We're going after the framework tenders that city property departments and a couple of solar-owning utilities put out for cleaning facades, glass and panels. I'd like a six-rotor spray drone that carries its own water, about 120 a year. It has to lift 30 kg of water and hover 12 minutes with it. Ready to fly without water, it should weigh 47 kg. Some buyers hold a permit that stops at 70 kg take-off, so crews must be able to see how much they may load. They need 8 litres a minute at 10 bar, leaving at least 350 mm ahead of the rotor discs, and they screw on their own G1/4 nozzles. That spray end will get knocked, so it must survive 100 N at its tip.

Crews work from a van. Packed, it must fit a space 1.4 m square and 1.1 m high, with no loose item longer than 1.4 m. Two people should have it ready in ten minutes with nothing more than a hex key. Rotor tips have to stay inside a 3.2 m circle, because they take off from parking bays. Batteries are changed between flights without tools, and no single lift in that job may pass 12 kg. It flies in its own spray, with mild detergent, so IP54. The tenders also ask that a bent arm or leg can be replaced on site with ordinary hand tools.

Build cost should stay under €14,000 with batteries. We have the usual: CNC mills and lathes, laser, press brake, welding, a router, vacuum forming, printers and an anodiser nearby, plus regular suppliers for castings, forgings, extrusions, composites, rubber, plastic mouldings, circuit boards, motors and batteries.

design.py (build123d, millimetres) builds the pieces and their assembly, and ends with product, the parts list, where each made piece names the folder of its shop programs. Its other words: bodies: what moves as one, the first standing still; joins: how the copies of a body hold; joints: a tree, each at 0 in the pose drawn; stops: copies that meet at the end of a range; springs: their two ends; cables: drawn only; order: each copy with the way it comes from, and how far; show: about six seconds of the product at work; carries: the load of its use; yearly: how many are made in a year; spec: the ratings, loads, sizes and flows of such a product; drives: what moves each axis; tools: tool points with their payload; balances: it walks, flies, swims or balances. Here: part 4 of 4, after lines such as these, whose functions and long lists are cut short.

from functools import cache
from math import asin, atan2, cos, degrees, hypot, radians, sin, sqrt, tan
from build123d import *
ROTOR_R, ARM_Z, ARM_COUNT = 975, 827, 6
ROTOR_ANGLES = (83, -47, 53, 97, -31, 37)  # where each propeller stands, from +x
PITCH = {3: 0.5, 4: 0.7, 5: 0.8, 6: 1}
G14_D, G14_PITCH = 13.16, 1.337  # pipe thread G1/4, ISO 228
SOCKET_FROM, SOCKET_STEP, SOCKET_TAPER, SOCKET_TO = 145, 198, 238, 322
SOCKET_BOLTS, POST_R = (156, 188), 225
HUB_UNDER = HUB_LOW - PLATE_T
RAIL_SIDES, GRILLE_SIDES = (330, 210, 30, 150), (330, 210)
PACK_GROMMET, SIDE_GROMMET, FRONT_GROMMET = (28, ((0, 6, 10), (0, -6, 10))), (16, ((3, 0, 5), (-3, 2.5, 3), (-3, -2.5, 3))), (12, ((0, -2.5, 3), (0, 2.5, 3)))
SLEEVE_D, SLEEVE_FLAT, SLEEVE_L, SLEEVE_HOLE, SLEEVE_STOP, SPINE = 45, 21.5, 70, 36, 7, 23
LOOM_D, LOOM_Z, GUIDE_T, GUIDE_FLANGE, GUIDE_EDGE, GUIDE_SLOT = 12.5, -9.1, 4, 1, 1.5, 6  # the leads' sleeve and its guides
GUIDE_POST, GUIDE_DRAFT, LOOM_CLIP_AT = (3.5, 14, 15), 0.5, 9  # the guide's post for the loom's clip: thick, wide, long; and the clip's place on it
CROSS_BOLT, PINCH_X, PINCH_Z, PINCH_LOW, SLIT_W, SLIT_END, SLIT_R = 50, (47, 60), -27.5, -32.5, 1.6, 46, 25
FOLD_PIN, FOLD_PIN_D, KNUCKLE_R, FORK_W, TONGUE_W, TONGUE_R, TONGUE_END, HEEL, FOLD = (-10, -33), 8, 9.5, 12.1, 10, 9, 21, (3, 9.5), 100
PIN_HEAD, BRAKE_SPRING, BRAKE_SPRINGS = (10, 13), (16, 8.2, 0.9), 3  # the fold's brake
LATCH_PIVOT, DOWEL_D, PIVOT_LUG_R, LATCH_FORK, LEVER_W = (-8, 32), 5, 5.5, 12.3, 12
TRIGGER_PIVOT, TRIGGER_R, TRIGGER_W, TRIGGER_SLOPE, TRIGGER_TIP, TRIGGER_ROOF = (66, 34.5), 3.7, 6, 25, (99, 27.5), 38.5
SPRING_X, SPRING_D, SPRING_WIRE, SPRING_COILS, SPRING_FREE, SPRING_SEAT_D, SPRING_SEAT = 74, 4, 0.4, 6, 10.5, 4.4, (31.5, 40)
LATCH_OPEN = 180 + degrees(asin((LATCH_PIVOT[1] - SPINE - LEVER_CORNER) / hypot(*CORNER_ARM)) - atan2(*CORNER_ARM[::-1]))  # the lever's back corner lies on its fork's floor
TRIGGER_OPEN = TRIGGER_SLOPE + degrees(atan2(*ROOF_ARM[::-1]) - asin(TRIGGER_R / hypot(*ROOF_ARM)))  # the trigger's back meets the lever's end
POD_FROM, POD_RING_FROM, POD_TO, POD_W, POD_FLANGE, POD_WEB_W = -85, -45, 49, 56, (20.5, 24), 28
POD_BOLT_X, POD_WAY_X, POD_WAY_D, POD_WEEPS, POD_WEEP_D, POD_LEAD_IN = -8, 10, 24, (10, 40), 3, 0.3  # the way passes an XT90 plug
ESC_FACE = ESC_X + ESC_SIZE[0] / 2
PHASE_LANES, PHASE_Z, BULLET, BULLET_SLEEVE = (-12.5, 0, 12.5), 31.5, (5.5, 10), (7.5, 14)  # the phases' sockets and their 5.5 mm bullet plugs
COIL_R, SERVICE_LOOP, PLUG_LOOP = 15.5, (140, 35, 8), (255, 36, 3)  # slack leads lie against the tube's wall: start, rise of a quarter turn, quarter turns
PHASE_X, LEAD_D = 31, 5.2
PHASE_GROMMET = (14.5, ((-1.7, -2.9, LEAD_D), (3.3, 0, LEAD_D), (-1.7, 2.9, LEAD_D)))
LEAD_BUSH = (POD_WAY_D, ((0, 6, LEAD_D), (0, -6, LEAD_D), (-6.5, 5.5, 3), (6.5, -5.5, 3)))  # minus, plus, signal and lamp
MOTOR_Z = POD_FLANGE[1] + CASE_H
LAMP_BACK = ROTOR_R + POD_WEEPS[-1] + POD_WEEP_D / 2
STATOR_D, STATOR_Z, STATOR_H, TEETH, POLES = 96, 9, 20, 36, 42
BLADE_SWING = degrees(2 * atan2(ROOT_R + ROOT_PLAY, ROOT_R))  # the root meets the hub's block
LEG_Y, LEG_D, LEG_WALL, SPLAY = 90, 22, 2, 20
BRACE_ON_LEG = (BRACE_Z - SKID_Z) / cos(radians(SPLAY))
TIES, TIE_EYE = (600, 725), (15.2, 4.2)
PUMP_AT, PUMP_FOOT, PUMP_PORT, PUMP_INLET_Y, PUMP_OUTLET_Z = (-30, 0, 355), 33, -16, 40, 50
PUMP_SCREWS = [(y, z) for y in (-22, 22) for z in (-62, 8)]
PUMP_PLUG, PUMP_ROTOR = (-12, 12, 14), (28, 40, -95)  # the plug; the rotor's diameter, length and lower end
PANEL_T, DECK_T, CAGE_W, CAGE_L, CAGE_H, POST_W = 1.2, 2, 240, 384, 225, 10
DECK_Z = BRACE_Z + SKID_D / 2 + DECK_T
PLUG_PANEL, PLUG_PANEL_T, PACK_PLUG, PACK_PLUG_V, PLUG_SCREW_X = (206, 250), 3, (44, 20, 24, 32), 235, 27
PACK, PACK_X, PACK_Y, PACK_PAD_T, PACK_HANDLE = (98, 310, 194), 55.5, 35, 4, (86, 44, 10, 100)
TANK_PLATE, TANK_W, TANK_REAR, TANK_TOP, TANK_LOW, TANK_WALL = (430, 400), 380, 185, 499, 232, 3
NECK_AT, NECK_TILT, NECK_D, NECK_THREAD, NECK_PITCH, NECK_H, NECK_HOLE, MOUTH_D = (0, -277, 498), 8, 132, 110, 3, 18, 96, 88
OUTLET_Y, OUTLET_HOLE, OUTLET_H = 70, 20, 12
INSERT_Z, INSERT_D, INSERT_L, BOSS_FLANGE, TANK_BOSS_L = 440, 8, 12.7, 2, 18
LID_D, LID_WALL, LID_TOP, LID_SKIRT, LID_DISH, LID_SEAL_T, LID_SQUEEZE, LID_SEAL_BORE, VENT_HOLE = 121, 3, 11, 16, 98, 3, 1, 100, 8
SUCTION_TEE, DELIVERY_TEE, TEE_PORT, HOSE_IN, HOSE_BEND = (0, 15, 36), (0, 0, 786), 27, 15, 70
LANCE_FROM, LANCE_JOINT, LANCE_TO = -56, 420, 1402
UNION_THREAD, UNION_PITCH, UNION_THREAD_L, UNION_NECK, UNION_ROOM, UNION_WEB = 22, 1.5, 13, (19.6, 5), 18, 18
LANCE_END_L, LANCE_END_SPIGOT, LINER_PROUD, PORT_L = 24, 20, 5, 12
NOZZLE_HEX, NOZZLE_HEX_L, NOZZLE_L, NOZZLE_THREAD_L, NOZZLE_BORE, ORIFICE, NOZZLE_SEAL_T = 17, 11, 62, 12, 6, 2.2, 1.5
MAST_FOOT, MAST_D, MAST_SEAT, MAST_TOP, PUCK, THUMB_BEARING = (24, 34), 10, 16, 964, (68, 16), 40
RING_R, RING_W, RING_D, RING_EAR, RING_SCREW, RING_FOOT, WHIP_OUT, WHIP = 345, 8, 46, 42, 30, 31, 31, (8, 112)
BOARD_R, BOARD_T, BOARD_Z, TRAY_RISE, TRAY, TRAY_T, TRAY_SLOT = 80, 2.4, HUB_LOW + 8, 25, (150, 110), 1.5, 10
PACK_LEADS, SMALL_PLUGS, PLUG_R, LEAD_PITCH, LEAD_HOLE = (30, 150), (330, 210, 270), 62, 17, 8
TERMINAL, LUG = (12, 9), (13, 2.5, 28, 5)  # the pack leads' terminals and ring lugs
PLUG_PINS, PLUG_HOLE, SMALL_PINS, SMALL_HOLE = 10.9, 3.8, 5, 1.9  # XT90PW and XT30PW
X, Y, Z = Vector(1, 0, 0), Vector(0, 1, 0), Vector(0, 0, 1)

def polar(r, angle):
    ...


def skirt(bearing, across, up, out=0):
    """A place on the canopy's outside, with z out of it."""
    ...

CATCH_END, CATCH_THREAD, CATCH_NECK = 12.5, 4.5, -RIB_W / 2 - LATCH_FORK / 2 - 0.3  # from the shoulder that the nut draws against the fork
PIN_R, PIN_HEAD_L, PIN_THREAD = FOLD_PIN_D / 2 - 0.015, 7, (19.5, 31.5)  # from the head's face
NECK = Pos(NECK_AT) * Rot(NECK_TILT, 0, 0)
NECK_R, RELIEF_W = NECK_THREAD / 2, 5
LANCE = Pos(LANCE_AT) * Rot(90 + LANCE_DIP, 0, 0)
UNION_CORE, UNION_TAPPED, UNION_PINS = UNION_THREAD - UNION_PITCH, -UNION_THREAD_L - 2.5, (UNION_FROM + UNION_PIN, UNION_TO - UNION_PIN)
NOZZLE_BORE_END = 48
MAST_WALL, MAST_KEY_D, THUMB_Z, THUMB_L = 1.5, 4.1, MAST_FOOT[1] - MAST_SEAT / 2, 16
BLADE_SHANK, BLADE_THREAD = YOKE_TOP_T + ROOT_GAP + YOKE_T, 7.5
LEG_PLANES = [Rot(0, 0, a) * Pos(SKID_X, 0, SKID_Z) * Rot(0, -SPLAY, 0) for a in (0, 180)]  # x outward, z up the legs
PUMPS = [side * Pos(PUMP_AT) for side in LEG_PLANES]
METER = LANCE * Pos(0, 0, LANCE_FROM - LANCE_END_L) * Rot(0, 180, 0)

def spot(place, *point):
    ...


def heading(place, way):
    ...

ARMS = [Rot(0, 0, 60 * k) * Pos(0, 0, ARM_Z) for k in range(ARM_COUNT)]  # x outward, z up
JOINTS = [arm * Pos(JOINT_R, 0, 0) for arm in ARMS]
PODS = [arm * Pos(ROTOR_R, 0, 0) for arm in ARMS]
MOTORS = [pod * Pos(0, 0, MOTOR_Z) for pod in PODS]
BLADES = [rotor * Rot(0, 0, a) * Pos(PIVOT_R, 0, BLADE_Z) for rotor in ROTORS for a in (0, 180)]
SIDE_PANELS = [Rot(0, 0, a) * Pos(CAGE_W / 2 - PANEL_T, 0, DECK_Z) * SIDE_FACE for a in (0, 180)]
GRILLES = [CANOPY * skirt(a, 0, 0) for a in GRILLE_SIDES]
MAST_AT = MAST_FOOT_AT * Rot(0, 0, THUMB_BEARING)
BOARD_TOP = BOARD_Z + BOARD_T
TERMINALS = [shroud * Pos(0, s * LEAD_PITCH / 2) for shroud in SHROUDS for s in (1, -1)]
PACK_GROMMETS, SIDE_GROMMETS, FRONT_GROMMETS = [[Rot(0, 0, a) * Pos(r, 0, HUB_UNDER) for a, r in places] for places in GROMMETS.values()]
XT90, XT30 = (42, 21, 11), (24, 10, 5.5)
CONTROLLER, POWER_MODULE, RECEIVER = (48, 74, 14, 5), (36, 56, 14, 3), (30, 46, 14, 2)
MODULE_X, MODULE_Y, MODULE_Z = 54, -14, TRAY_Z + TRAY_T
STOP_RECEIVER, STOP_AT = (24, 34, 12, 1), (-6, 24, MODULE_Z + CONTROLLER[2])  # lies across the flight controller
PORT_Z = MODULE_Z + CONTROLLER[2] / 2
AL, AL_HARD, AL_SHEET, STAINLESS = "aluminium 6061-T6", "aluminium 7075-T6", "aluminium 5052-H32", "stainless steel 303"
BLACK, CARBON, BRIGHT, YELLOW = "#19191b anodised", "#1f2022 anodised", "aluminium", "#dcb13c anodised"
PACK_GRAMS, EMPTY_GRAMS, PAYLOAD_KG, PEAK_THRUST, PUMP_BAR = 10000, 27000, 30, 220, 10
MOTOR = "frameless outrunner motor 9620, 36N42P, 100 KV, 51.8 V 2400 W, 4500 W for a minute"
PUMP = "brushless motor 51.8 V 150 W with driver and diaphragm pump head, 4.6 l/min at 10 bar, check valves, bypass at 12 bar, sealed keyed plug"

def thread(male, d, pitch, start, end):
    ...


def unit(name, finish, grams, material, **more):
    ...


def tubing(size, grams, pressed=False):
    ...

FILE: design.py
MADE = [
    (AL_HARD, CARBON, ["Lower hub plate", "Upper hub plate", "Inner tube", "Outer tube", "Leg", "Skid", "Brace"]),
    (AL_SHEET, CARBON, ["Cage floor", "Front panel", "Plug panel", "Pack gate", "Side panel", "Tank plate", "Pump plate", "Tray", "Antenna bracket", "Grille"]),
    (AL, BLACK, ["Arm socket", "Canopy rail", "Inner hinge half", "Outer hinge half", "Leg socket", "Skid clamp", "Leg clip", "Cage post", "Lance bracket", "Lance web", "Mast foot", "Mast", "Bar post", "Cross bar", "Antenna ring"]),
    (AL, BRIGHT, ["Pod clamp", "Controller case", "Motor base", "Bearing spacer", "Rotor bell", "Propeller hub", "Hub cover"]),
    (AL_HARD, BRIGHT, ["Blade insert", "Lance coupling", "Lance plug"]),
    (AL_SHEET, BRIGHT, ["Tank hanger"]),
    (AL_HARD, BLACK, ["Latch lever", "Latch trigger"]),
    (AL_HARD, YELLOW, ["Rear lance tube", "Front lance tube"]),
    (STAINLESS, "stainless steel", ["Fold pin", "Catch pin", "Motor shaft", "Lance end"]),
    ("stainless steel 316", "stainless steel", ["Rear liner", "Front liner"]),
    ("stainless steel 304", "stainless steel", ["Latch spring"]),
    ("mild steel S235", "#19191b paint", ["Flux ring"]),
    ("brass C360", "brass", ["Nozzle"]),
    ("ASA", "#1c1c1e plastic", ["Canopy"]),
    ("PC", "#d9dadb plastic", ["End cap"]),
    ("PPS-GF40", "#2a2a2b plastic", ["Anticlockwise blade", "Clockwise blade"]),
    ("PA6-GF30", "#2a2a2b plastic", ["Bolt side clamp", "Nut side clamp"]),
    ("acetal (POM)", "black plastic", ["Lead guide"]),
    ("phenolic laminate", "#6b4526 plastic", ["Lug shroud"]),
    ("HDPE", "black plastic", ["Pack rail"]),
    ("HDPE", "#e4e5ea plastic", ["Tank", "Filler neck", "Tank boss", "Outlet boss"]),
    ("PP", "#dcd63c plastic", ["Tank cap"]),
    ("rubber EPDM", "black rubber", ["Pump pad"]),
    ("foam", "#4a1c1e plastic", ["Canopy seal"]),
    ("foam", "#2c2e30 plastic", ["Skid sleeve", "Pack pad", "Notch seal", "Cap seal"]),
    ("FR4", "green", ["Distribution board"]),
]
# Screws in tapped metal take medium threadlocker; through bolts have nylon-insert nuts.
STANDARD = {
    "ISO7380 M3x6": ["Lance cross screw", "Ring pad screw"], "ISO7380 M3x8": ["Grille screw", "Antenna bracket screw", "Tray screw", "Pack plug screw", "Base screw"], "ISO7380 M3x10": ["Controller screw"], "ISO7380 M3x20": ["Board screw"],
    "ISO4762 M3x6": ["Lance lock screw"], "ISO4762 M3x12": ["Ring screw"], "ISO4762 M3x16": ["Pod pinch screw"], "ISO7380 M4x8": ["Front panel screw", "Side panel screw", "Socket screw", "Bracket spare screw"], "ISO7380 M4x10": ["Post screw", "Plug panel screw", "Hanger screw"],
    "ISO7380 M4x12": ["Rail screw", "Canopy screw", "Pump screw"], "ISO7380 M4x14": ["Clip screw", "Loom clip screw"], "ISO7380 M4x35": ["Leg bolt"], "ISO7380 M4x38": ["Skid tee bolt", "Brace tee bolt"],
    "ISO4762 M4x16": ["Bracket pinch screw"], "ISO4762 M4x20": ["Hinge pinch screw"], "ISO4762 M4x30": ["Propeller screw"], "ISO4762 M4x35": ["Motor screw"], "ISO4762 M4x65": ["Bracket screw"],
    "ISO7380 M5x10": ["Lug screw"], "ISO7380 M5x12": ["Shaft screw"], "ISO7380 M5x35": ["Brace bolt"], "ISO4762 M5x12": ["Leg socket screw"], "ISO4026 M5x8": ["Bar set screw"],
    "ISO7380 M6x12": ["Tank screw"], "ISO7380 M6x65": ["Socket bolt"], "TAPPING 4.2x16": ["Floor rail screw", "Top rail screw"],
    "ISO4032 M3": ["Grille nut"], "ISO10511 M4": ["Leg nut", "Skid tee nut", "Brace tee nut", "Catch nut", "Hanger nut", "Loom clip nut"], "ISO7040 M5": ["Root nut", "Cross nut", "Blade nut", "Brace nut"], "ISO7040 M6": ["Socket nut", "Whip nut"], "ISO7040 M8": ["Fold nut"],
    "ISO2338 3x12": ["Trigger pin"], "ISO2338 3x24": ["Keeper pin"], "ISO2338 4x6": ["Socket pin", "Post pin"], "BEARING 6901": ["Bearing outer ring", "Bearing inner ring"],
}
pieces = {name: {"folder": name.lower().replace(" ", "_"), "material": material, "finish": finish} for material, finish, names in MADE for name in names}
pieces |= {name: {"bought": size, "finish": "stainless steel"} for size, names in STANDARD.items() for name in names}
pieces |= {
    "Stator": unit(MOTOR, "copper", 640, "electrical steel and copper"),
    "Rotor magnets": unit(MOTOR, "nickel", 86, "neodymium"),
    "Speed controller": unit("field-oriented speed controller 51.8 V 120 A peak, potted, with three 5.5 mm phase sockets and 1.1 m leads that end in an XT90 plug and a keyed signal plug", "#20402a plastic", 80, "FR4"),
    "Phase plug": unit("gold-plated 5.5 mm bullet plug in an insulating sleeve, 100 A, for 10 AWG", "black plastic", 3.5, "brass"),
    "Loom clip": unit("nylon P-clip 12 mm, 10 wide, M4, black", "black plastic", 0.95, "PA6", flexible=True),
    "Position lamp": unit("LED position lamp 12 V 1 W", "white plastic", 10, "PC"),
    "Bearing shim": unit("shim ring 12 x 18 x 1, steel, DIN 988", "steel", 1.1, "steel"),
    **dict.fromkeys(["Shaft washer", "Blade nut washer"], unit("large or penny washer ISO7093 M5, 15 x 1, zinc steel", "zinc steel", 1.2, "steel")),
    "Blade washer": unit("folding propeller friction disc 8.2 x 30 x 1, PTFE on aluminium", "black plastic", 1.7, AL),
    "Blade wave washer": unit("stainless wave spring washer 8.4 x 24 x 0.5, 2.2 high free, 300 N at 1 high", "stainless steel", 1.6, "stainless spring steel 301"),
    "Blade bush": unit("plain bronze bush 8 x 12 x 10", "bronze", 5.4, "phosphor bronze"),
    "Blade screw": unit("folding propeller pivot bolt, ground shank 8 x 20, M5 x 7.5, 12.9", "zinc steel", 12.5, "alloy steel 12.9", threads=[thread(True, 5, 0.8, (0, 0, -BLADE_SHANK), (0, 0, -BLADE_SHANK - BLADE_THREAD))]),
    **{name: unit(f"close-tolerance button head bolt M5 x {length}, shank ground 5 h7, A2-70", "stainless steel", grams, "stainless steel 304", threads=[thread(True, 5, 0.8, (0, 0, -shank), (0, 0, -length))])
       for name, length, shank, grams in (("Cross bolt", 50, 42, 8.4), ("Root bolt", 60, 49, 10))},
    "Lever pin": unit("hardened stainless dowel ISO 8734, 5 m6 x 24", "stainless steel", 3.7, "stainless steel 420"),
    "Fold bush": unit("flanged solid bronze bush 8 x 10 x 5.5, flange 15 x 1", "bronze", 2.2, "phosphor bronze"),
    "Brake spring": unit("stainless disc spring DIN 2093 A16, 16 x 8.2 x 0.9, 1.25 high free, 1010 N", "stainless steel", 1.05, "stainless spring steel 301"),
    "Pack lead grommet": unit("slit sealing grommet for a 28 mm hole and two 10 mm leads, 2.5 mm panel", "black rubber", 4, "rubber EPDM"),
    "Side grommet": unit("slit sealing grommet for a 16 mm hole and leads of 5, 3 and 3 mm, 2.5 mm panel", "black rubber", 1.8, "rubber EPDM"),
    "Front grommet": unit("slit sealing grommet for a 12 mm hole and two 3 mm leads, 2.5 mm panel", "black rubber", 1.1, "rubber EPDM"),
    "Phase grommet": unit("slit sealing grommet for a 14.5 mm hole and three 5.2 mm leads, 3 mm panel", "black rubber", 0.8, "rubber EPDM"),
    "Vent filter": unit("self-adhesive waterproof ePTFE vent membrane 78 x 28", "black fabric", 0.4, "fabric"),
    "Lead bush": unit("flanged slit sealing grommet for a 24 mm hole and leads of 5.2, 5.2, 3 and 3 mm", "black rubber", 2.6, "rubber EPDM"),
    "Cable tie": unit("weatherproof lead tie 3.6 x 140, trimmed", "black plastic", 0.4, "PA6", flexible=True),
    "Skid plug": unit("rubber bung for a 20 x 2.5 tube", "black rubber", 2, "rubber EPDM"),
    "Pump": unit(PUMP, "#1e1f21 plastic", 600, "PA6-GF30", threads=[thread(False, G14_D, G14_PITCH, (PUMP_PORT, PUMP_INLET_Y, 12), (PUMP_PORT, PUMP_INLET_Y - 10, 12)),
                                                                     *(thread(False, 4, 0.7, (PUMP_FOOT, y, z), (PUMP_FOOT - 9, y, z)) for y, z in PUMP_SCREWS)]),
    "Pump rotor": unit(PUMP, "stainless steel", 245, "stainless steel 420"),
    "Inlet filter": unit("line filter G1/4 with O-ring and push-in port for 12 mm tube", "#d9571e plastic", 18, "PP", threads=[thread(True, G14_D, G14_PITCH, (0, 0, 0), (0, 0, -8))]),
    "Battery pack": unit("lithium polymer pack 14S 51.8 V 28 Ah 15C, with handle, protection board, 300 A fuse and thermistor", "#17181a plastic", PACK_GRAMS, "lithium polymer"),
    "Blade strap": unit("hook-and-loop strap 16 x 400 x 0.5", "black fabric", 3, "fabric"),
    "Tank insert": unit("heat-set brass insert M6 x 12.7, knurl 8.7, for an 8.0 hole", "brass", 3, "brass", threads=[thread(False, 6, 1, (0, 0, 0), (0, 0, -INSERT_L))]),
    "Outlet fitting": unit("push-in water fitting G1/4 for 10 mm tube, with O-ring", "nickel", 28, "brass", threads=[thread(True, G14_D, G14_PITCH, (0, 0, 0), (0, 0, -7))]),
    "Strainer": unit("filler strainer basket 87 x 70", "white plastic", 25, "PP"),
    "Cap vent": unit("push-in tank vent valve for an 8 mm hole", "black rubber", 1, "rubber EPDM"),
    "Suction tee": unit("push-in reducing tee 12-10-12", "#15182a plastic", 22, "acetal (POM)"),
    "Delivery tee": unit("push-in tee 10-10-10", "#15182a plastic", 18, "acetal (POM)"),
    "Drop hose": tubing(10, 6), "Right suction hose": tubing(12, 35), "Left suction hose": tubing(12, 30), "Delivery hose": tubing(10, 17, True), "Lance hose": tubing(10, 2, True),
    "Flow meter": unit("turbine flow meter 5 V with anti-drip valve, G1/4 with O-ring to 10 mm push-in", "black plastic", 45, "acetal (POM)", threads=[thread(True, G14_D, G14_PITCH, (0, 0, 0), (0, 0, -8))]),
    "Liner O-ring": {"bought": "ORING 8x1.5", "finish": "black rubber", "material": "rubber EPDM"},
    "Nozzle seal": unit("copper sealing ring G1/4, 13.3 x 18 x 1.5", "copper", 1.5, "copper"),
    **dict.fromkeys(["Mast screw", "Gate screw"], unit("knurled thumb screw M4 x 16, with collar, head 16 x 9.5", "stainless steel", 9, "stainless steel 303", threads=[thread(True, 4, 0.7, (0, 0, 0), (0, 0, -THUMB_L))])),
    "Satellite antenna": unit("four-system GNSS receiver with compass, 5 V, CAN", "#2a1c1e plastic", 60, "PC"),
    "Whip antenna": unit("2.4 GHz whip antenna with M6 stud and side lead", "black plastic", 10, "TPE", threads=[thread(True, 6, 1, (0, 0, 0), (0, 0, 9))]),
    "Board spacer": unit("nylon spacer sleeve 6 x 3.2 x 8", "white plastic", 0.2, "PA6"),
    "Tray standoff": unit("brass pillar 25 long, tapped M3 right through", "brass", 4, "brass", threads=[thread(False, 3, 0.5, (0, 0, 0), (0, 0, TRAY_RISE))]),
    "Arm plug": unit("XT90PW board connector with its keyed plug, 45 A, 90 A for a minute", "#e8b400 plastic", 16, "PA6"),
    "Pack plug": unit("two-pole anti-spark panel socket with its keyed plug, 10 mm contacts, 180 A, 300 A for a minute", "black plastic", 70, "PA6", threads=[thread(False, 3, 0.5, (s * PLUG_SCREW_X, 0, 0), (s * PLUG_SCREW_X, 0, -6)) for s in (1, -1)]),
    "Small plug": unit("XT30PW board connector with its keyed plug", "#e8b400 plastic", 3, "PA6"),
    "Lead terminal": unit("tinned brass board terminal M5, 12 x 12 x 9, 300 A", "nickel", 10, "brass", threads=[thread(False, 5, 0.8, (0, 0, TERMINAL[1]), (0, 0, 0))]),
    "Lead lug": unit("tinned copper ring lug M5 for 25 mm2", "nickel", 9, "copper"),
    "Flight controller": unit("flight controller 5 V 3 W, two inertial sensors and barometer, IP54 case", "#3a3d42 plastic", 90, AL),
    "Power module": unit("power module 51.8 V to 5 V 3 A and 12 V 2 A, with pump outputs and a stop input that cuts them and the 5 V until the packs are unplugged, potted", "#3a3d42 plastic", 45, AL),
    "Radio receiver": unit("2.4 GHz radio receiver and telemetry link 5 V 2 W, IP54 case", "black plastic", 25, "ABS"),
    "Stop receiver": unit("868 MHz stop receiver 12 V 0.5 W, IP54 case, paired with a guarded hand-held transmitter", "black plastic", 20, "ABS"),
}
pieces["Filler neck"]["threads"] = [thread(True, NECK_THREAD, NECK_PITCH, (0, 0, 2 + RELIEF_W), (0, 0, NECK_H - 2))]
pieces["Tank cap"]["threads"] = [thread(False, NECK_THREAD, NECK_PITCH, (0, 0, -LID_SKIRT), (0, 0, -RELIEF_W))]
pieces["Nozzle"]["threads"] = [thread(True, G14_D, G14_PITCH, (0, 0, -NOZZLE_THREAD_L), (0, 0, -2.65))]
pieces["Lance end"]["threads"] = [thread(False, G14_D, G14_PITCH, (0, 0, LANCE_END_L), (0, 0, LANCE_END_L - PORT_L))]
pieces["Lance coupling"]["threads"] = [thread(False, UNION_THREAD, UNION_PITCH, (0, 0, 0), (0, 0, UNION_TAPPED))]
pieces["Lance plug"]["threads"] = [thread(True, UNION_THREAD, UNION_PITCH, (0, 0, -UNION_THREAD_L), (0, 0, -UNION_NECK[1]))]
pieces["Fold pin"]["threads"] = [thread(True, FOLD_PIN_D, 1.25, (0, 0, PIN_THREAD[0]), (0, 0, PIN_THREAD[1]))]
pieces["Catch pin"]["threads"] = [thread(True, 4, PITCH[4], (0, 0, CATCH_THREAD), (0, 0, CATCH_END))]


def copies(name, count=1, k=0):
    """The copies of a piece in the k-th set of count."""
    return [f"{name}-{k * count + i + 1}" for i in range(count)]


def put(names, way=Z, travel=30, **more):
    return {"put": [names] if isinstance(names, str) else names, "from": list(way), "travel": travel, **more}


def group(name, steps, way, travel):
    return [{"group": name, "steps": steps}, put("@" + name, way, travel)]


def each(names, frames, way, travel=30):
    """One step for each frame's share of the copies; way is given in that frame."""
    share = len(names) // len(frames)
    return [put(names[k * share:(k + 1) * share], heading(frame, way), travel) for k, frame in enumerate(frames)]


def cable(d, colour, *stations):
    return {"d": d, "finish": f"{colour} rubber", "through": [[body, list(point), list(way.normalized())] for body, point, way in stations]}


def port(place, end, x=0, module=CONTROLLER):
    """Where a lead leaves a module on the tray, by a socket in its +y or -y end."""
    return "frame", Vector(x + place * module[0] / (module[3] + 0.5), MODULE_Y * bool(x) + end * (module[1] / 2 - 4), PORT_Z), Y * end


def coil(body, frame, loop, bearing):
    """The stations of a slack lead, which winds along its tube's wall from this bearing."""
    start, rise, quarters = loop
    return [(body, spot(frame, start + rise * i, *polar(COIL_R, bearing + 90 * i)), heading(frame, (rise, *polar(radians(90) * COIL_R * (1 if 0 < i < quarters else 0.5), bearing + 90 * i + 90)))) for i in range(quarters + 1)]


def entering(station):
    return *station[:2], -station[2]


SHOW_TURNS, parked, laid, unlatched, folded = 9, {}, {}, {}, {}
ON_ROOT_BOLT = ("Bar post-1", "Root nut-1", "Root nut-2", "Bar post-2", "Root nut-3", "Mast foot-1")
POST_PINS = {0: "Post pin-1", 3: "Post pin-2", 5: "Post pin-3"}
bodies, joins, joints, stops, springs, drives, cables, root_steps, arm_steps = {"frame": ["Lower hub plate-1"]}, [], [], [], [], [], [], [], []

for k in range(ARM_COUNT):
    n, frame = k + 1, ARMS[k]
    arm, latch, trigger, rotor = f"arm {n}", f"latch {n}", f"trigger {n}", f"rotor {n}"
    one = lambda name: f"{name}-{n}"
    some = lambda name, count: copies(name, count, k)
    out, side = heading(frame, X), heading(frame, Y)
    blades = copies("Clockwise blade" if k % 2 else "Anticlockwise blade", 2, k // 2)
    pinch, bolts, nuts, washers = some("Hinge pinch screw", 4), some("Cross bolt", 3), some("Cross nut", 3), some("Blade washer", 4)
    outer, inner, bushes, roots, guides = some("Bearing outer ring", 2), some("Bearing inner ring", 2), some("Fold bush", 2), some("Blade bush", 2), some("Lead guide", 2)
    inserts, phases = some("Blade insert", 2), some("Phase plug", 3)
    bodies[arm] = [*map(one, ("Outer hinge half", "Outer tube", "Catch pin", "Catch nut", "Keeper pin", "Pod clamp", "Controller case", "Speed controller", "End cap", "Position lamp", "Motor base", "Stator", "Lead bush", "Phase grommet")),
                   guides[1], *pinch[2:], *bolts[1:], *nuts[1:], *bushes, *outer, *phases, *some("Pod pinch screw", 2), *some("Controller screw", 2), *some("Base screw", 2), *some("Motor screw", 4)]
    bodies[latch], bodies[trigger] = [*map(one, ("Latch lever", "Trigger pin", "Latch spring"))], [one("Latch trigger")]
    bodies[rotor] = [*map(one, ("Rotor bell", "Flux ring", "Rotor magnets", "Motor shaft", "Bearing spacer", "Bearing shim", "Shaft washer", "Shaft screw", "Propeller hub", "Hub cover")),
                     *inner, *washers, *some("Propeller screw", 4), *(c for name in ("Blade wave washer", "Blade screw", "Blade nut washer", "Blade nut") for c in some(name, 2))]
    joins += [[one(a), one(b), how] for a, b, how in (
        ("Inner tube", "Arm socket", "glue"), ("Notch seal", "Arm socket", "glue"), ("Inner hinge half", "Inner tube", "clamp"), ("Outer hinge half", "Outer tube", "clamp"), ("Pod clamp", "Outer tube", "clamp"),
        ("Lever pin", "Inner hinge half", "press"), ("Keeper pin", "Outer hinge half", "press"), ("Trigger pin", "Latch lever", "press"), ("End cap", "Outer tube", "glue"), ("Position lamp", "Outer tube", "glue"),
        ("Stator", "Motor base", "glue"), ("Flux ring", "Rotor bell", "glue"), ("Rotor magnets", "Flux ring", "glue"), ("Motor shaft", "Rotor bell", "press"),
        ("Shaft screw", "Motor shaft", "glue"), ("Lead bush", "Pod clamp", "press"), ("Phase grommet", "Controller case", "snap"))]  # the shaft screw's glue is threadlocker
    joins += [[b, one("Outer hinge half"), "press"] for b in (*bushes, guides[1])] + [[guides[0], one("Inner hinge half"), "press"]] + [[c, one("Arm socket"), "press"] for c in some("Socket pin", 2)]
    joins += [[b, one("Motor base"), "glue"] for b in outer]  # retaining compound; the shaft slips through the inner rings
    joins += [[c, one("Speed controller"), "press"] for c in phases]
    hinge = lambda name, parent, child, point, axis, **more: {"name": name, "type": "hinge", "on": parent, "moves": child, "at": list(point), "axis": list(axis), **more}
    pin = lambda point: spot(JOINTS[k], point[0], 0, point[1])
    across = (90 + 60 * k - ROTOR_ANGLES[k] + 90) % 180 - 90  # the turn that lays the propeller across its arm
    parked[rotor], laid[trigger], unlatched[latch], folded[f"fold {n}"] = 360 * SHOW_TURNS * (-1) ** k + across, TRIGGER_OPEN, LATCH_OPEN, FOLD
    joints += [hinge(f"fold {n}", "frame", arm, pin(FOLD_PIN), side, range=[0, FOLD], after={trigger: TRIGGER_OPEN, latch: LATCH_OPEN, rotor: across}, holds_by=[one("Latch lever"), one("Catch pin")]),
               hinge(latch, "frame", latch, pin(LATCH_PIVOT), -side, range=[0, LATCH_OPEN], after={trigger: TRIGGER_OPEN}, holds_by=[one("Latch trigger"), one("Keeper pin")]),
               hinge(trigger, latch, trigger, pin(TRIGGER_PIVOT), -side, range=[0, TRIGGER_OPEN]),
               hinge(rotor, arm, rotor, MOTORS[k].position, Z)]
    stops += [{"joint": joint, "at": a, "between": [one(moving), one(met)]} for joint, a, moving, met in (
        (f"fold {n}", 0, "Outer hinge half", "Inner hinge half"), (f"fold {n}", FOLD, "Outer hinge half", "Inner hinge half"), (latch, 0, "Latch lever", "Catch pin"), (latch, LATCH_OPEN, "Latch lever", "Inner hinge half"),
        (trigger, 0, "Latch trigger", "Keeper pin"), (trigger, TRIGGER_OPEN, "Latch trigger", "Latch lever"))]
    for i, blade in enumerate(blades):
        name = f"blade {n}{'ab'[i]}"
        bodies[name], laid[name] = [blade, inserts[i], roots[i]], (60 * k - ROTOR_ANGLES[k] - across - 180 * i) % 360 - 180
        joins += [[blade, inserts[i], "overmould"], [roots[i], inserts[i], "glue"]]
        joints.append(hinge(name, rotor, name, BLADES[2 * k + i].position, Z, range=[-BLADE_SWING, BLADE_SWING], holds_by=[washers[2 * i], blade]))
        stops += [{"joint": name, "at": s * BLADE_SWING, "between": [blade, one("Propeller hub")]} for s in (1, -1)]
    springs.append({"copy": one("Latch spring"), "from": [latch, list(pin((SPRING_X, SPRING_SEAT[1])))], "to": [trigger, list(pin((SPRING_X, SPRING_SEAT[0])))]})
    drives.append({"joint": rotor, "by": [one("Stator"), one("Rotor magnets")], "rated": 5.4, "peak": 8.5, "speed": 4400 * 6, "brake": False})

    root = [{"put": [one("Arm socket")]}, put(some("Socket pin", 2), -Z, 8), put(one("Notch seal"), out, 125), put(one("Inner tube"), out, 185)]
    if k in POST_PINS:
        root += [put(POST_PINS[k], Z, 8), put(ON_ROOT_BOLT[k], Z, 12), put(one("Root bolt"), -Z, 62)]
        joins.append([POST_PINS[k], one("Arm socket"), "press"])
    else:
        root += [put(one("Root bolt"), -Z, 62), put(ON_ROOT_BOLT[k], Z, 12)]
    root_steps += [*group(f"root {n}", root, Z, 60), put(some("Socket screw", 2), -Z, 12)]
    motor = [{"put": [one("Motor base")]}, put([outer[0], inner[0]], -Z, 12), put(one("Bearing spacer"), Z, 35), put([outer[1], inner[1]], Z, 10), put(one("Stator"), Z, 35), put(one("Bearing shim"), Z, 5),
             *group(f"bell {n}", [{"put": [one("Rotor bell")]}, put(one("Motor shaft"), Z, 55), put(one("Flux ring"), -Z, 10), put(one("Rotor magnets"), -Z, 25)], Z, 45),
             put(one("Shaft washer"), -Z, 5), put(one("Shaft screw"), -Z, 16)]
    moulded = [step for i in (0, 1) for step in group(f"moulded blade {n}{'ab'[i]}", [{"put": [inserts[i]]}, put(blades[i], Z, 15)], Z, 40)]
    propeller = [{"put": [one("Propeller hub")]}, put(some("Blade wave washer", 2), Z, 15), put(washers[::2], Z, 15), *moulded, put(roots, Z, 14), put(washers[1::2], Z, 6), put(one("Hub cover"), Z, 10),
                 put(some("Blade screw", 2), Z, 32), put(some("Blade nut washer", 2), -Z, 10), put(some("Blade nut", 2), -Z, 12)]
    # The motor is screwed to the case on the bench, and its phases are plugged in through the case's open underside.
    drive = [{"put": [one("Controller case")]}, *group(f"motor {n}", motor, Z, 20), put(some("Base screw", 2), -Z, 35), put(one("Phase grommet"), -Z, 30),
             put(one("Speed controller"), -Z, 30), put(some("Controller screw", 2), -Z, 30), {"put": phases, "path": [list(out * (BULLET[1] + 1)), list(Z * -20)]}]
    lever = [{"put": [one("Latch lever")]}, put(one("Latch spring"), -Z, 12), put(one("Latch trigger"), -Z, 12), put(one("Trigger pin"), side, 15)]
    if k in (0, 3):
        i = k // 3 + 1
        arm_steps += [put(f"Antenna ring-{i}", out, 150), put(f"Ring screw-{i}", side, 16), put(copies("Ring pad screw", 2, 2 * i - 2), side, 10), put(copies("Ring pad screw", 2, 2 * i - 1), -side, 10)]
        joins.append([f"Antenna ring-{i}", one("Inner tube"), "clamp"])
    # The outer arm is built on the bench, from its pod inward. The controller's leads go down the way and out of the tube's open end, where 60 mm are pushed back in;
    # each guide is put on them before it is pressed home, and the clip is screwed tight at their mark. The plugs then go through the inner tube, beside its bolts.
    fork = [{"put": [one("Inner hinge half")]}, *group(f"anchor {n}", [{"put": [guides[0]]}, put(one("Loom clip"), -out, 20), put(one("Loom clip screw"), -side, 18), put(one("Loom clip nut"), side, 10)], -out, 70)]
    outer_arm = [{"put": [one("Outer tube")]}, put(one("Pod clamp"), out, 150), put(some("Pod pinch screw", 2), side, 20), put(one("Lead bush"), Z, 8),
                 *group(f"drive {n}", drive, Z, 10), put(some("Motor screw", 4), -Z, 85), put(bolts[2], -side, 55), put(nuts[2], side, 10), put(one("Position lamp"), out, 20), put(one("End cap"), out, 20),
                 *group(f"knuckle {n}", [{"put": [one("Outer hinge half")]}, put(guides[1], out, 70), put(bushes[0], side, 8), put(bushes[1], -side, 8)], -out, 70),
                 put(bolts[1], -side, 55), put(nuts[1], side, 10), put(pinch[2:], side, 25), *group(f"fork {n}", fork, -out, 25),
                 put(one("Fold pin"), -side, 42), *(put(c, side, 16) for c in some("Brake spring", BRAKE_SPRINGS)), put(one("Fold nut"), side, 14),
                 *group(f"lever {n}", lever, Z, 22), put(one("Lever pin"), side, 30), put(one("Catch pin"), -side, 35), put(one("Catch nut"), side, 10), put(one("Keeper pin"), side, 30)]
    arm_steps += [*group(f"outer arm {n}", outer_arm, out, 70), put(bolts[0], -side, 55), put(nuts[0], side, 10), put(pinch[:2], side, 25),
                  *group(f"propeller {n}", propeller, Z, 10), put(some("Propeller screw", 4), Z, 35)]

    # Two 10 AWG leads and a signal lead cross the fold in a split nylon sleeve, clamped to the inner guide and sliding in the outer. Folding pulls 44, and the loop in the outer tube gives 60;
    # the loop in the inner tube leaves 20 to draw the plug
    through_fold = lambda y, z: [(body, spot(JOINTS[k], x, y, LOOM_Z + z), out) for body, xs in (("frame", (-CROSS_BOLT - 20, -SLEEVE_STOP - GUIDE_FLANGE - LOOM_CLIP_AT, -SLEEVE_STOP)), (arm, (SLEEVE_STOP, CROSS_BOLT, CROSS_BOLT + 60))) for x in xs]
    cables.append(cable(LOOM_D, "black", *through_fold(0, 0)))
    in_pod = lambda *way: [(arm, spot(PODS[k], *point), heading(frame, w)) for point, w in way]
    for (x, y, d), colour, bundled, lane, past_bolts, z in zip(LEAD_BUSH[1], ("black", "red", "grey"), ((2.7, -1), (-2.7, -1), (0, 3.6)), (-60, -120, -90), (10, 10, 14), (39.5, 39.5, 33)):
        start = [("frame", spot(frame, PLUG_R + XT90[0], PLUG_PINS / 2 * y / abs(y), BOARD_TOP + 5 - ARM_Z), out)]
        if colour == "grey":
            start = [port((1, 0, -1, -1, 0, 1)[k], 1 if k < 3 else -1), ("frame", spot(frame, 92, 62 if k % 3 == 0 else 16, 14), (out - side * 0.8) if k % 3 == 0 else out - Z * 0.4)]
        near = [("frame", spot(frame, r, *polar(past_bolts, lane + 90)), out) for r in (SOCKET_FROM + 2, POST_R)]
        far = in_pod(((POD_BOLT_X - 4, *polar(COIL_R - 3 - 4 * (d < LEAD_D), lane)), X), ((POD_WAY_X + x, y, POD_FLANGE[0]), Z), ((ESC_FACE, y, z), -X))
        cables.append(cable(d, colour, *start, *near, *coil("frame", frame, PLUG_LOOP, lane + 90), *through_fold(*bundled), *coil(arm, JOINTS[k], SERVICE_LOOP, lane), *far))
    for lane, (x, y, d), colour in zip(PHASE_LANES, PHASE_GROMMET[1], ("yellow", "orange", "blue")):  # the motor's phases
        cables.append(cable(d, colour, *in_pod(((ESC_FACE + BULLET_SLEEVE[1], lane, PHASE_Z), X), ((PHASE_X + x, y, MOTOR_Z), Z), ((PHASE_X + x, y, MOTOR_Z + STATOR_Z), Z))))
    x, y, d = LEAD_BUSH[1][-1]
    cables.append(cable(d, "white", *in_pod(((ESC_FACE, y, 44), X), ((POD_WAY_X + x, y, POD_FLANGE[0]), -Z), ((LAMP_BACK - ROTOR_R, 0, 0), X))))

for i, pump in enumerate(PUMPS):
    name = f"pump {i + 1}"
    bodies[name] = [f"Pump rotor-{i + 1}"]
    joints.append({"name": name, "type": "hinge", "on": "frame", "moves": name, "at": list(pump.position), "axis": list(heading(pump, Z))})
    drives.append({"joint": name, "by": [f"Pump-{i + 1}", f"Pump rotor-{i + 1}"], "rated": 0.38, "peak": 0.5, "speed": 3000 * 6, "brake": False})
bodies["cap"] = ["Tank cap-1", "Cap seal-1", "Cap vent-1"]
joints.append({"name": "cap", "type": "screw", "on": "frame", "moves": "cap", "at": list(NECK_AT), "axis": list(heading(NECK, Z)), "pitch": NECK_PITCH, "range": [0, 360 * LID_SKIRT / NECK_PITCH], "comes_out": True})

# Rail 51.8 V, about 240 A in hover at 83 kg and 530 A at full thrust: two packs, each with its fuse > 300 A pack plugs at the cage's rear > 4 AWG leads > lugs screwed to J7 and J8 of the distribution board.
#   Rotor motors 1 to 6 (4.9 N m and 39 A each in hover, 87 A at 8.5 N m and 4400 rpm): three bullet plugs < speed controller in the pod < its own 10 AWG pair, plugged into J1 to J6; throttle by the grey lead from the flight controller. No brakes or encoders.
#   Fuses F1 to F3 break 1500 A at 125 V DC; a short in a pump's lead draws 950 A.
#   Position lamps: 12 V from the speed controller of their pod, white twin lead.
#   Pumps 1, 2 (2.9 A each, drivers built in): fuses F1, F2 > J9, J10 > twin leads down the front legs to the pumps' plugs; beside each runs its command lead from the power module.
# Rails 5 V 3 A and 12 V 2 A: fuse F3 > J11 > power module > flight controller > receiver, satellite antenna and flow meter. Whips: coaxial leads from the receiver.
# There is no stop button on the aircraft: the radio's stop command cuts the motors and pumps, and pulling the pack plugs isolates the aircraft.
# Hand-held stop: its receiver, on the power module's 12 V, makes the module cut its 5 V and pump outputs; the speed controllers stop when their signal ends.
PLUG_Z, LUG_Z = BOARD_TOP + 5, TERMINAL[1] + LUG[3]
for i, (grommet, x) in enumerate(zip(PACK_GROMMETS, (PACK_X, -PACK_X))):
    way = heading(grommet, X)
    for (_, y, d), s, colour, terminal in zip(PACK_GROMMET[1], (1, -1), ("red", "black"), TERMINALS[2 * i:]):
        pole = Vector(x - 11 * s, CAGE_L / 2 - PANEL_T, DECK_Z + PACK_PLUG_V)
        cables += [cable(d, colour, ("frame", Vector(pole.X, PACK_Y + PACK[1] / 2, pole.Z - 72), Y), ("frame", pole + Vector(0, PACK_PLUG[3] + 34, -36), Z), ("frame", pole + Y * PACK_PLUG[3], -Y)),
                   cable(d, colour, ("frame", pole - Y * PACK_PLUG[2], -Y), ("frame", spot(grommet, 0, y, 0) + Vector(-x / 4, 30, pole.Z - HUB_UNDER - 2), Vector(x / 110, -1, 0)), ("frame", spot(grommet, 0, y, 0), Z),
                         ("frame", spot(terminal, LUG[2] + 10, 0, LUG_Z + 1), -way), ("frame", spot(terminal, LUG[2], 0, LUG_Z), -way))]
for i, grommet in enumerate(SIDE_GROMMETS):
    way, side, frame, front = heading(grommet, X), LEG_PLANES[i], ARMS[3 * i], 1 - 2 * i
    down, beside = -heading(side, Z), LEG_Y - TIE_EYE[0]
    power, command, coaxial = [("frame", spot(grommet, x, y * front, 0), -Z) for x, y, _ in (SIDE_GROMMET[1][j] for j in (0, 2, 1))]
    to_pump = [port(front, -1, MODULE_X, POWER_MODULE), ("frame", Vector(80, -66, PORT_Z - 3) if front > 0 else Vector(-40, -72, PORT_Z), X * front), command]
    for d, x, start in ((5, 1.6, [("frame", way * (PLUG_R + 4 + XT30[0]) + Z * (PLUG_Z - 2), way), power]), (3, -2.6, to_pump)):
        run = [((x, -beside, TIES[1] + 8), down), ((x, -beside, TIES[0] - 8), down), ((x - 16, -60, BRACE_ON_LEG), down), ((x - 45, -100, 410), down - heading(side, X) * 0.6),
               ((x - 78, -100, 300), down), ((x - 45, -45, 186), heading(side, (1, front, -0.3)))]
        cables.append(cable(d, "black", *start, ("frame", spot(side, x - 8, -64 * front, 795), heading(side, (0.6, 0, -1))),
                            *(("frame", spot(side, u, v * front, w), t) for (u, v, w), t in run), ("frame", spot(PUMPS[i], PUMP_PLUG[0] + x, 0, -122 - PUMP_PLUG[2]), -down)))
    # The whip's coaxial lead runs under its arm's socket.
    round_tray = [("frame", Vector(-20, -82, 838), X), ("frame", Vector(85, -68, 824), X - Z * 0.5)] if front > 0 else [("frame", Vector(-85, -50, 838), -X - Z * 0.5)]
    under_arm = [((135, -50 * front, -38), (1, 0.3 * front, 0)), ((POST_R + 20, -14 * front, -37), (1, 0.15 * front, 0)), ((RING_R + WHIP_OUT - 5, 0, -RING_FOOT - DECK_T - 5), X)]
    cables.append(cable(3, "black", port(front / 2, -1, -MODULE_X, RECEIVER), *round_tray, coaxial, *(("frame", spot(frame, *point), heading(frame, w)) for point, w in under_arm)))
to_meter, to_mast = [("frame", spot(FRONT_GROMMETS[0], x, y, 0), -Z) for x, y, _ in FRONT_GROMMET[1]]
cables += [
    cable(4, "red", ("frame", Vector(0, -PLUG_R - 4 - XT30[0], PLUG_Z - 2), -Y), ("frame", Vector(30, -100, 828), X + Z * 0.5), entering(port(0, -1, MODULE_X, POWER_MODULE))),
    cable(4, "grey", port(0, 1, MODULE_X, POWER_MODULE), ("frame", Vector(36, 52, PORT_Z), -X), entering(port(2, 1))),
    cable(3, "black", port(-1, 1, MODULE_X, POWER_MODULE), ("frame", Vector(33, 24, PORT_Z + 6), Y * 0.2 - X + Z * 0.5), ("frame", spot(Pos(STOP_AT), STOP_RECEIVER[1] / 2 - 4, 0, STOP_RECEIVER[2] / 2), -X)),
    cable(4, "grey", port(0.5, 1, -MODULE_X, RECEIVER), ("frame", Vector(-33, 52, PORT_Z), X), entering(port(-2, 1))),
    cable(3, "black", port(-2, -1), ("frame", Vector(0, -90, PORT_Z - 6), X - Y - Z * 0.5), to_meter, ("frame", spot(METER, -15, 0, 24), -X)),
    # The satellite antenna's lead runs down its mast and under the hub to the front grommet
    cable(3, "black", port(2, -1), ("frame", Vector(24, -75, PORT_Z - 3), -Y - Z * 0.3), to_mast, *(("frame", spot(ARMS[5], *point), heading(ARMS[5], way)) for point, way in (
        ((135, -24, -39), X), ((205, -31, -35), X), ((POST_R, -34, -12), Z), ((POST_R, -22, 34), Z + Y * 0.4), ((POST_R, -9, 80), Z), ((POST_R, -14, MAST_TOP - ARM_Z), Z)))),
]
order = [
    {"put": ["Tank plate-1"]}, put(copies("Tank hanger", 4), -Z, 10), put(copies("Hanger screw", 8), Z, 14), put(copies("Hanger nut", 8), -Z, 10),
    *(step for i in (0, 1) for step in group(f"brace {i + 1}", [{"put": [f"Brace-{i + 1}"]}, put(f"Bolt side clamp-{i + 1}", -Y, 20), put(f"Nut side clamp-{i + 1}", Y, 20),
                                                                 put(f"Bolt side clamp-{4 - i}", Y, 20), put(f"Nut side clamp-{4 - i}", -Y, 20),
                                                                 put(f"Brace tee bolt-{2 * i + 2}", -Y, 45), put(f"Brace tee nut-{2 * i + 2}", Y, 10), put(f"Brace tee bolt-{8 - 2 * i}", Y, 45), put(f"Brace tee nut-{8 - 2 * i}", -Y, 10)], Z, 20)),
    *group("cage", [{"put": ["Cage floor-1"]}, put(copies("Cage post", 6), Z, 10), put(copies("Post screw", 6), -Z, 14), put(copies("Pack rail", 4), Z, 25), put(copies("Floor rail screw", 12), -Z, 20)], Z, 10),
    put(copies("Brace bolt", 4), Z, 40), put(copies("Brace nut", 4), -Z, 12), put(copies("Pack pad", 2), Z, 240),
    *each(copies("Side panel", 2), SIDE_PANELS, Z, 5), *each(copies("Side panel screw", 8), SIDE_PANELS, Z, 12), put("Front panel-1", -Y, 5), put(copies("Front panel screw", 9), -Y, 12),
    put(copies("Pack rail", 2, 2), Z, 30), *each(copies("Top rail screw", 4), SIDE_PANELS, Z, 20),
    *group("plugs", [{"put": ["Plug panel-1"]}, put(copies("Pack plug", 2), -Y, 40), put(copies("Pack plug screw", 4), Y, 12)], Y, 30), put(copies("Plug panel screw", 3), Y, 14),
    *group("tank", [{"put": ["Tank-1"]}, put(copies("Tank boss", 2), X, 25), put(copies("Tank boss", 2, 1), -X, 25),
                    put(copies("Tank insert", 2), X, 25), put(copies("Tank insert", 2, 1), -X, 25), put("Outlet boss-1", -Z, 10), put("Outlet fitting-1", -Z, 12), put("Filler neck-1", heading(NECK, Z), 10), put("Strainer-1", heading(NECK, Z), 80),
                    *group("tank cap", [{"put": ["Tank cap-1"]}, put("Cap seal-1", heading(NECK, -Z), 25), put("Cap vent-1", heading(NECK, Z), 20)], heading(NECK, Z), 30)], -Z, 140),
    put(copies("Tank screw", 2), X, 20), put(copies("Tank screw", 2, 1), -X, 20),
]
for i, side in enumerate(LEG_PLANES):
    up, out, along = heading(side, Z), heading(side, X), heading(side, Y)
    two, clips, pump = lambda name: copies(name, 2, i), copies("Leg clip", 4, i), f"Pump-{i + 1}"
    order += [put(two("Leg"), -up, 320), put(copies("Brace tee bolt", 4, i)[::2], -along, 45), put(copies("Brace tee nut", 4, i)[::2], along, 10),
              put(two("Leg socket"), up, 45), put(two("Leg bolt"), -along, 40), put(two("Leg nut"), along, 10),
              *group(f"pump side {i + 1}", [{"put": [f"Pump plate-{i + 1}"]}, put(clips, -out, 25), put(copies("Clip screw", 4, i), out, 18), put(f"Pump pad-{i + 1}", -out, 25),
                                            put([pump, f"Pump rotor-{i + 1}"], -out, 80), put(copies("Pump screw", 4, i), out, 16), put(f"Inlet filter-{i + 1}", along, 12)], -up, 520)]
    tees, skid_bolts, skid_nuts = two("Skid clamp"), copies("Skid tee bolt", 4, i), copies("Skid tee nut", 4, i)
    order[-1:] += group(f"skid {i + 1}", [{"put": [f"Skid-{i + 1}"]}, put(tees[0], along, 340), put(tees[1], -along, 340), put(skid_bolts[::2], out, 45), put(skid_nuts[::2], -out, 10),
                                          put(two("Skid sleeve")[0], -along, 210), put(two("Skid sleeve")[1], along, 210), put(two("Skid plug")[0], -along, 20), put(two("Skid plug")[1], along, 20)], -up, 45)
    order += [put(skid_bolts[1::2], out, 45), put(skid_nuts[1::2], -out, 10)]
    joins += [[clip, two("Leg")[j // 2], "clamp"] for j, clip in enumerate(clips)] + [[c, f"Skid-{i + 1}", "glue"] for c in two("Skid sleeve")] + [[c, f"Skid-{i + 1}", "press"] for c in two("Skid plug")]
    joins += [[c, f"Leg-{i + 2}", "tie"] for c in two("Cable tie")]
    joins += [[shell, leg, "clamp"] for j, leg in enumerate(two("Leg")) for shell in (two("Bolt side clamp")[j], two("Nut side clamp")[j])]
    joins += [[f"Pack pad-{i + 1}", "Cage floor-1", "glue"], [f"Vent filter-{i + 1}", "Canopy-1", "glue"],
              [f"{('Right', 'Left')[i]} suction hose-1", f"Inlet filter-{i + 1}", "press"], [f"{('Right', 'Left')[i]} suction hose-1", "Suction tee-1", "press"],
              [f"Delivery hose-{i + 1}", pump, "press"], [f"Delivery hose-{i + 1}", "Delivery tee-1", "press"]]
FORWARD, PLUGS = heading(LANCE, Z), copies("Arm plug", 6) + copies("Small plug", 3) + copies("Lead terminal", 4)
MODULES = ["Flight controller-1", "Power module-1", "Radio receiver-1"]
GROMMET_COPIES = copies("Pack lead grommet", 2) + copies("Side grommet", 2) + ["Front grommet-1"]
hub = [{"put": ["Lower hub plate-1"]}, put(GROMMET_COPIES, Z, 10), put(copies("Canopy seal", 6), Z, 5), put(copies("Canopy rail", 4), Z, 5), put(copies("Rail screw", 8), -Z, 16), put(copies("Board spacer", 4), Z, 5),
       *group("board", [{"put": ["Distribution board-1"]}, put(PLUGS, Z, 5)], Z, 10), put(copies("Board screw", 4), -Z, 25), put(copies("Tray standoff", 4), Z, 12),
       put(copies("Lug shroud", 2), Z, 12), put(copies("Lead lug", 4), Z, 14), put(copies("Lug screw", 4), Z, 20), put("Tray-1", Z, 5), put(copies("Tray screw", 4), Z, 12), put(MODULES, Z, 10), put("Stop receiver-1", Z, 10),
       *root_steps, put(copies("Lance web", 2), Z, 55), put("Upper hub plate-1", Z, 10), put(copies("Socket bolt", 12), Z, 70), put(copies("Socket nut", 12), -Z, 12)]
# Each liner is started in one fitting, its tube slid over it, and the other fitting started on its end in plain view.
rear_lance = [{"put": ["Lance end-1"]}, put("Liner O-ring-1", FORWARD, 15), put("Rear liner-1", FORWARD, 30), put("Rear lance tube-1", FORWARD, 460), put("Lance bracket-1", FORWARD, 460),
              *group("coupling", [{"put": ["Lance coupling-1"]}, put("Liner O-ring-3", -FORWARD, 30), put("Liner O-ring-4", FORWARD, 26)], FORWARD, 75),
              put("Lance cross screw-1", heading(LANCE, Y), 10), put("Lance cross screw-2", heading(LANCE, -Y), 10), put(copies("Bracket spare screw", 2), Z, 12),
              put(copies("Bracket pinch screw", 2), heading(LANCE, -Y), 20), put("Flow meter-1", -FORWARD, 15)]
front_lance = [{"put": ["Lance end-2"]}, put("Liner O-ring-2", -FORWARD, 15), put("Front liner-1", -FORWARD, 30), put("Front lance tube-1", -FORWARD, 1040), put("Lance plug-1", -FORWARD, 125),
               put("Lance cross screw-3", heading(LANCE, Y), 10), put("Lance cross screw-4", heading(LANCE, -Y), 10), put("Nozzle seal-1", FORWARD, 5), put("Nozzle-1", FORWARD, 15)]
order += [
    *group("hub", hub, Z, 60), put(copies("Leg socket screw", 8), Z, 60), *arm_steps, *group("rear lance", rear_lance, FORWARD, 200),
    put(copies("Bracket screw", 4), Z, 70), *group("front lance", front_lance, FORWARD, 30), put("Lance lock screw-1", -X, 10),
    {"put": ["Lance hose-1"], "in_place": "threaded"}, {"put": ["Delivery tee-1"], "path": [list(Y * 40), list(X * 320)]}, {"put": copies("Delivery hose", 2), "in_place": "threaded"},
    {"put": ["Drop hose-1"], "in_place": "threaded"}, put("Suction tee-1", -Z, 20), {"put": ["Right suction hose-1", "Left suction hose-1"], "in_place": "threaded"},
    put("Mast-1", Z, 20), put("Mast screw-1", heading(MAST_AT, X), 20), put("Satellite antenna-1", Z, 16),
    {"group": "cover", "steps": [{"put": ["Canopy-1"]}, *each(copies("Vent filter", 2), GRILLES, -Z, 5), *each(copies("Grille", 2), GRILLES, Z, 5), *each(copies("Grille screw", 4), GRILLES, Z, 12), *each(copies("Grille nut", 4), GRILLES, -Z, 8)]},
    {"put": ["@cover"], "path": [list(Z * 62), list(Y * 50), list(Z * 150)]}, *each(copies("Canopy screw", 8), [skirt(a, 0, 0) for a in RAIL_SIDES], Z, 16),
    put("Cross bar-1", X, 80), put("Cross bar-2", -X, 80), put(copies("Bar set screw", 2), Z, 12),
    *(step for n in (1, 2) for step in group(f"whip {n}", [{"put": [f"Antenna bracket-{n}"]}, put(f"Whip antenna-{n}", -Z, 14), put(f"Whip nut-{n}", Z, 12)], -Z, 15)),
    put(copies("Antenna bracket screw", 2), -Z, 12), {"put": copies("Cable tie", 4), "in_place": "tied"},
    put(copies("Battery pack", 2), Y, 330), put("Pack gate-1", Y, 10), put(copies("Gate screw", 3), Y, 20), {"put": copies("Blade strap", ARM_COUNT), "in_place": "wound"},
]
joins += [[c, "Lower hub plate-1", "glue"] for c in copies("Canopy seal", 6)] + [[c, "Lower hub plate-1", "snap"] for c in GROMMET_COPIES] + [[c, "Tank plate-1", "tie"] for c in copies("Blade strap", ARM_COUNT)]
joins += [[c, "Distribution board-1", "solder"] for c in PLUGS] + [[c, "Tray-1", "glue"] for c in MODULES] + [["Stop receiver-1", "Flight controller-1", "glue"]]  # the modules' glue is an adhesive pad
joins += [[f"Tank boss-{n}", "Tank-1", "weld"] for n in range(1, 5)] + [[f"Tank insert-{n}", f"Tank boss-{n}", "press"] for n in range(1, 5)]  # the knurled inserts are melted in
joins += [["Outlet boss-1", "Tank-1", "weld"], ["Filler neck-1", "Tank-1", "weld"], ["Strainer-1", "Filler neck-1", "rests"], ["Cap seal-1", "Tank cap-1", "press"], ["Cap vent-1", "Tank cap-1", "press"],
          ["Drop hose-1", "Outlet fitting-1", "press"], ["Drop hose-1", "Suction tee-1", "press"], ["Lance hose-1", "Flow meter-1", "press"], ["Lance hose-1", "Delivery tee-1", "press"],
          ["Lance bracket-1", "Rear lance tube-1", "clamp"], ["Lance coupling-1", "Rear lance tube-1", "glue"], ["Lance plug-1", "Front lance tube-1", "glue"],
          ["Lance end-1", "Rear lance tube-1", "glue"], ["Lance end-2", "Front lance tube-1", "glue"], ["Rear liner-1", "Lance coupling-1", "glue"], ["Front liner-1", "Lance plug-1", "glue"],
          ["Satellite antenna-1", "Mast-1", "glue"]]

SPIN = lambda turns: {f"rotor {k + 1}": 360 * turns * (-1) ** k for k in range(ARM_COUNT)} | {"pump 1": 360 * turns, "pump 2": 360 * turns}
product = {
    "name": "Six-rotor cleaning drone",
    "yearly": 120,
    "pieces": pieces, "bodies": bodies, "joins": joins, "joints": joints, "stops": stops, "springs": springs, "drives": drives, "cables": cables, "order": order,
    "balances": True,
    "tools": [{"on": "Tank-1", "at": [0, 0, 380], "payload_kg": PAYLOAD_KG}],
    "carries": [{"on": ["Tank-1"], "newtons": PAYLOAD_KG * 9.81}],
    "show": [{"move": SPIN(1), "seconds": 0.8}, {"move": SPIN(SHOW_TURNS - 1), "seconds": 2.4, "steady": True}, {"move": parked, "seconds": 0.6}, {"move": laid, "seconds": 0.7}, {"move": unlatched, "seconds": 0.5}, {"move": folded, "seconds": 1.4}],
    "spec": {"size": [None, None, 950], "grams": EMPTY_GRAMS + 2 * PACK_GRAMS, "volts": 51.8, "watts": 12400, "ip": 54, "run_hours": 0.2, "mates": [["Lance end-2", "G1/4"]],
             "loads": [{"on": "Motor base-1", "newtons": PEAK_THRUST, "way": [0, 0, 1]}, {"in": "Front liner-1", "bar": PUMP_BAR}],
             "flows": [{"of": "water", "bar": 0, "in": [0, OUTLET_Y, TANK_LOW], "out": list(spot(PUMPS[0], PUMP_PORT, PUMP_INLET_Y - 14, 12)), "bore": 6},
                       {"of": "water", "bar": PUMP_BAR, "in": list(spot(PUMPS[0], PUMP_PORT, 0, PUMP_OUTLET_Z - HOSE_IN - 3)), "out": list(spot(LANCE, 0, 0, LANCE_TO + LANCE_END_L + NOZZLE_BORE_END - 8)), "bore": 2}]},
}
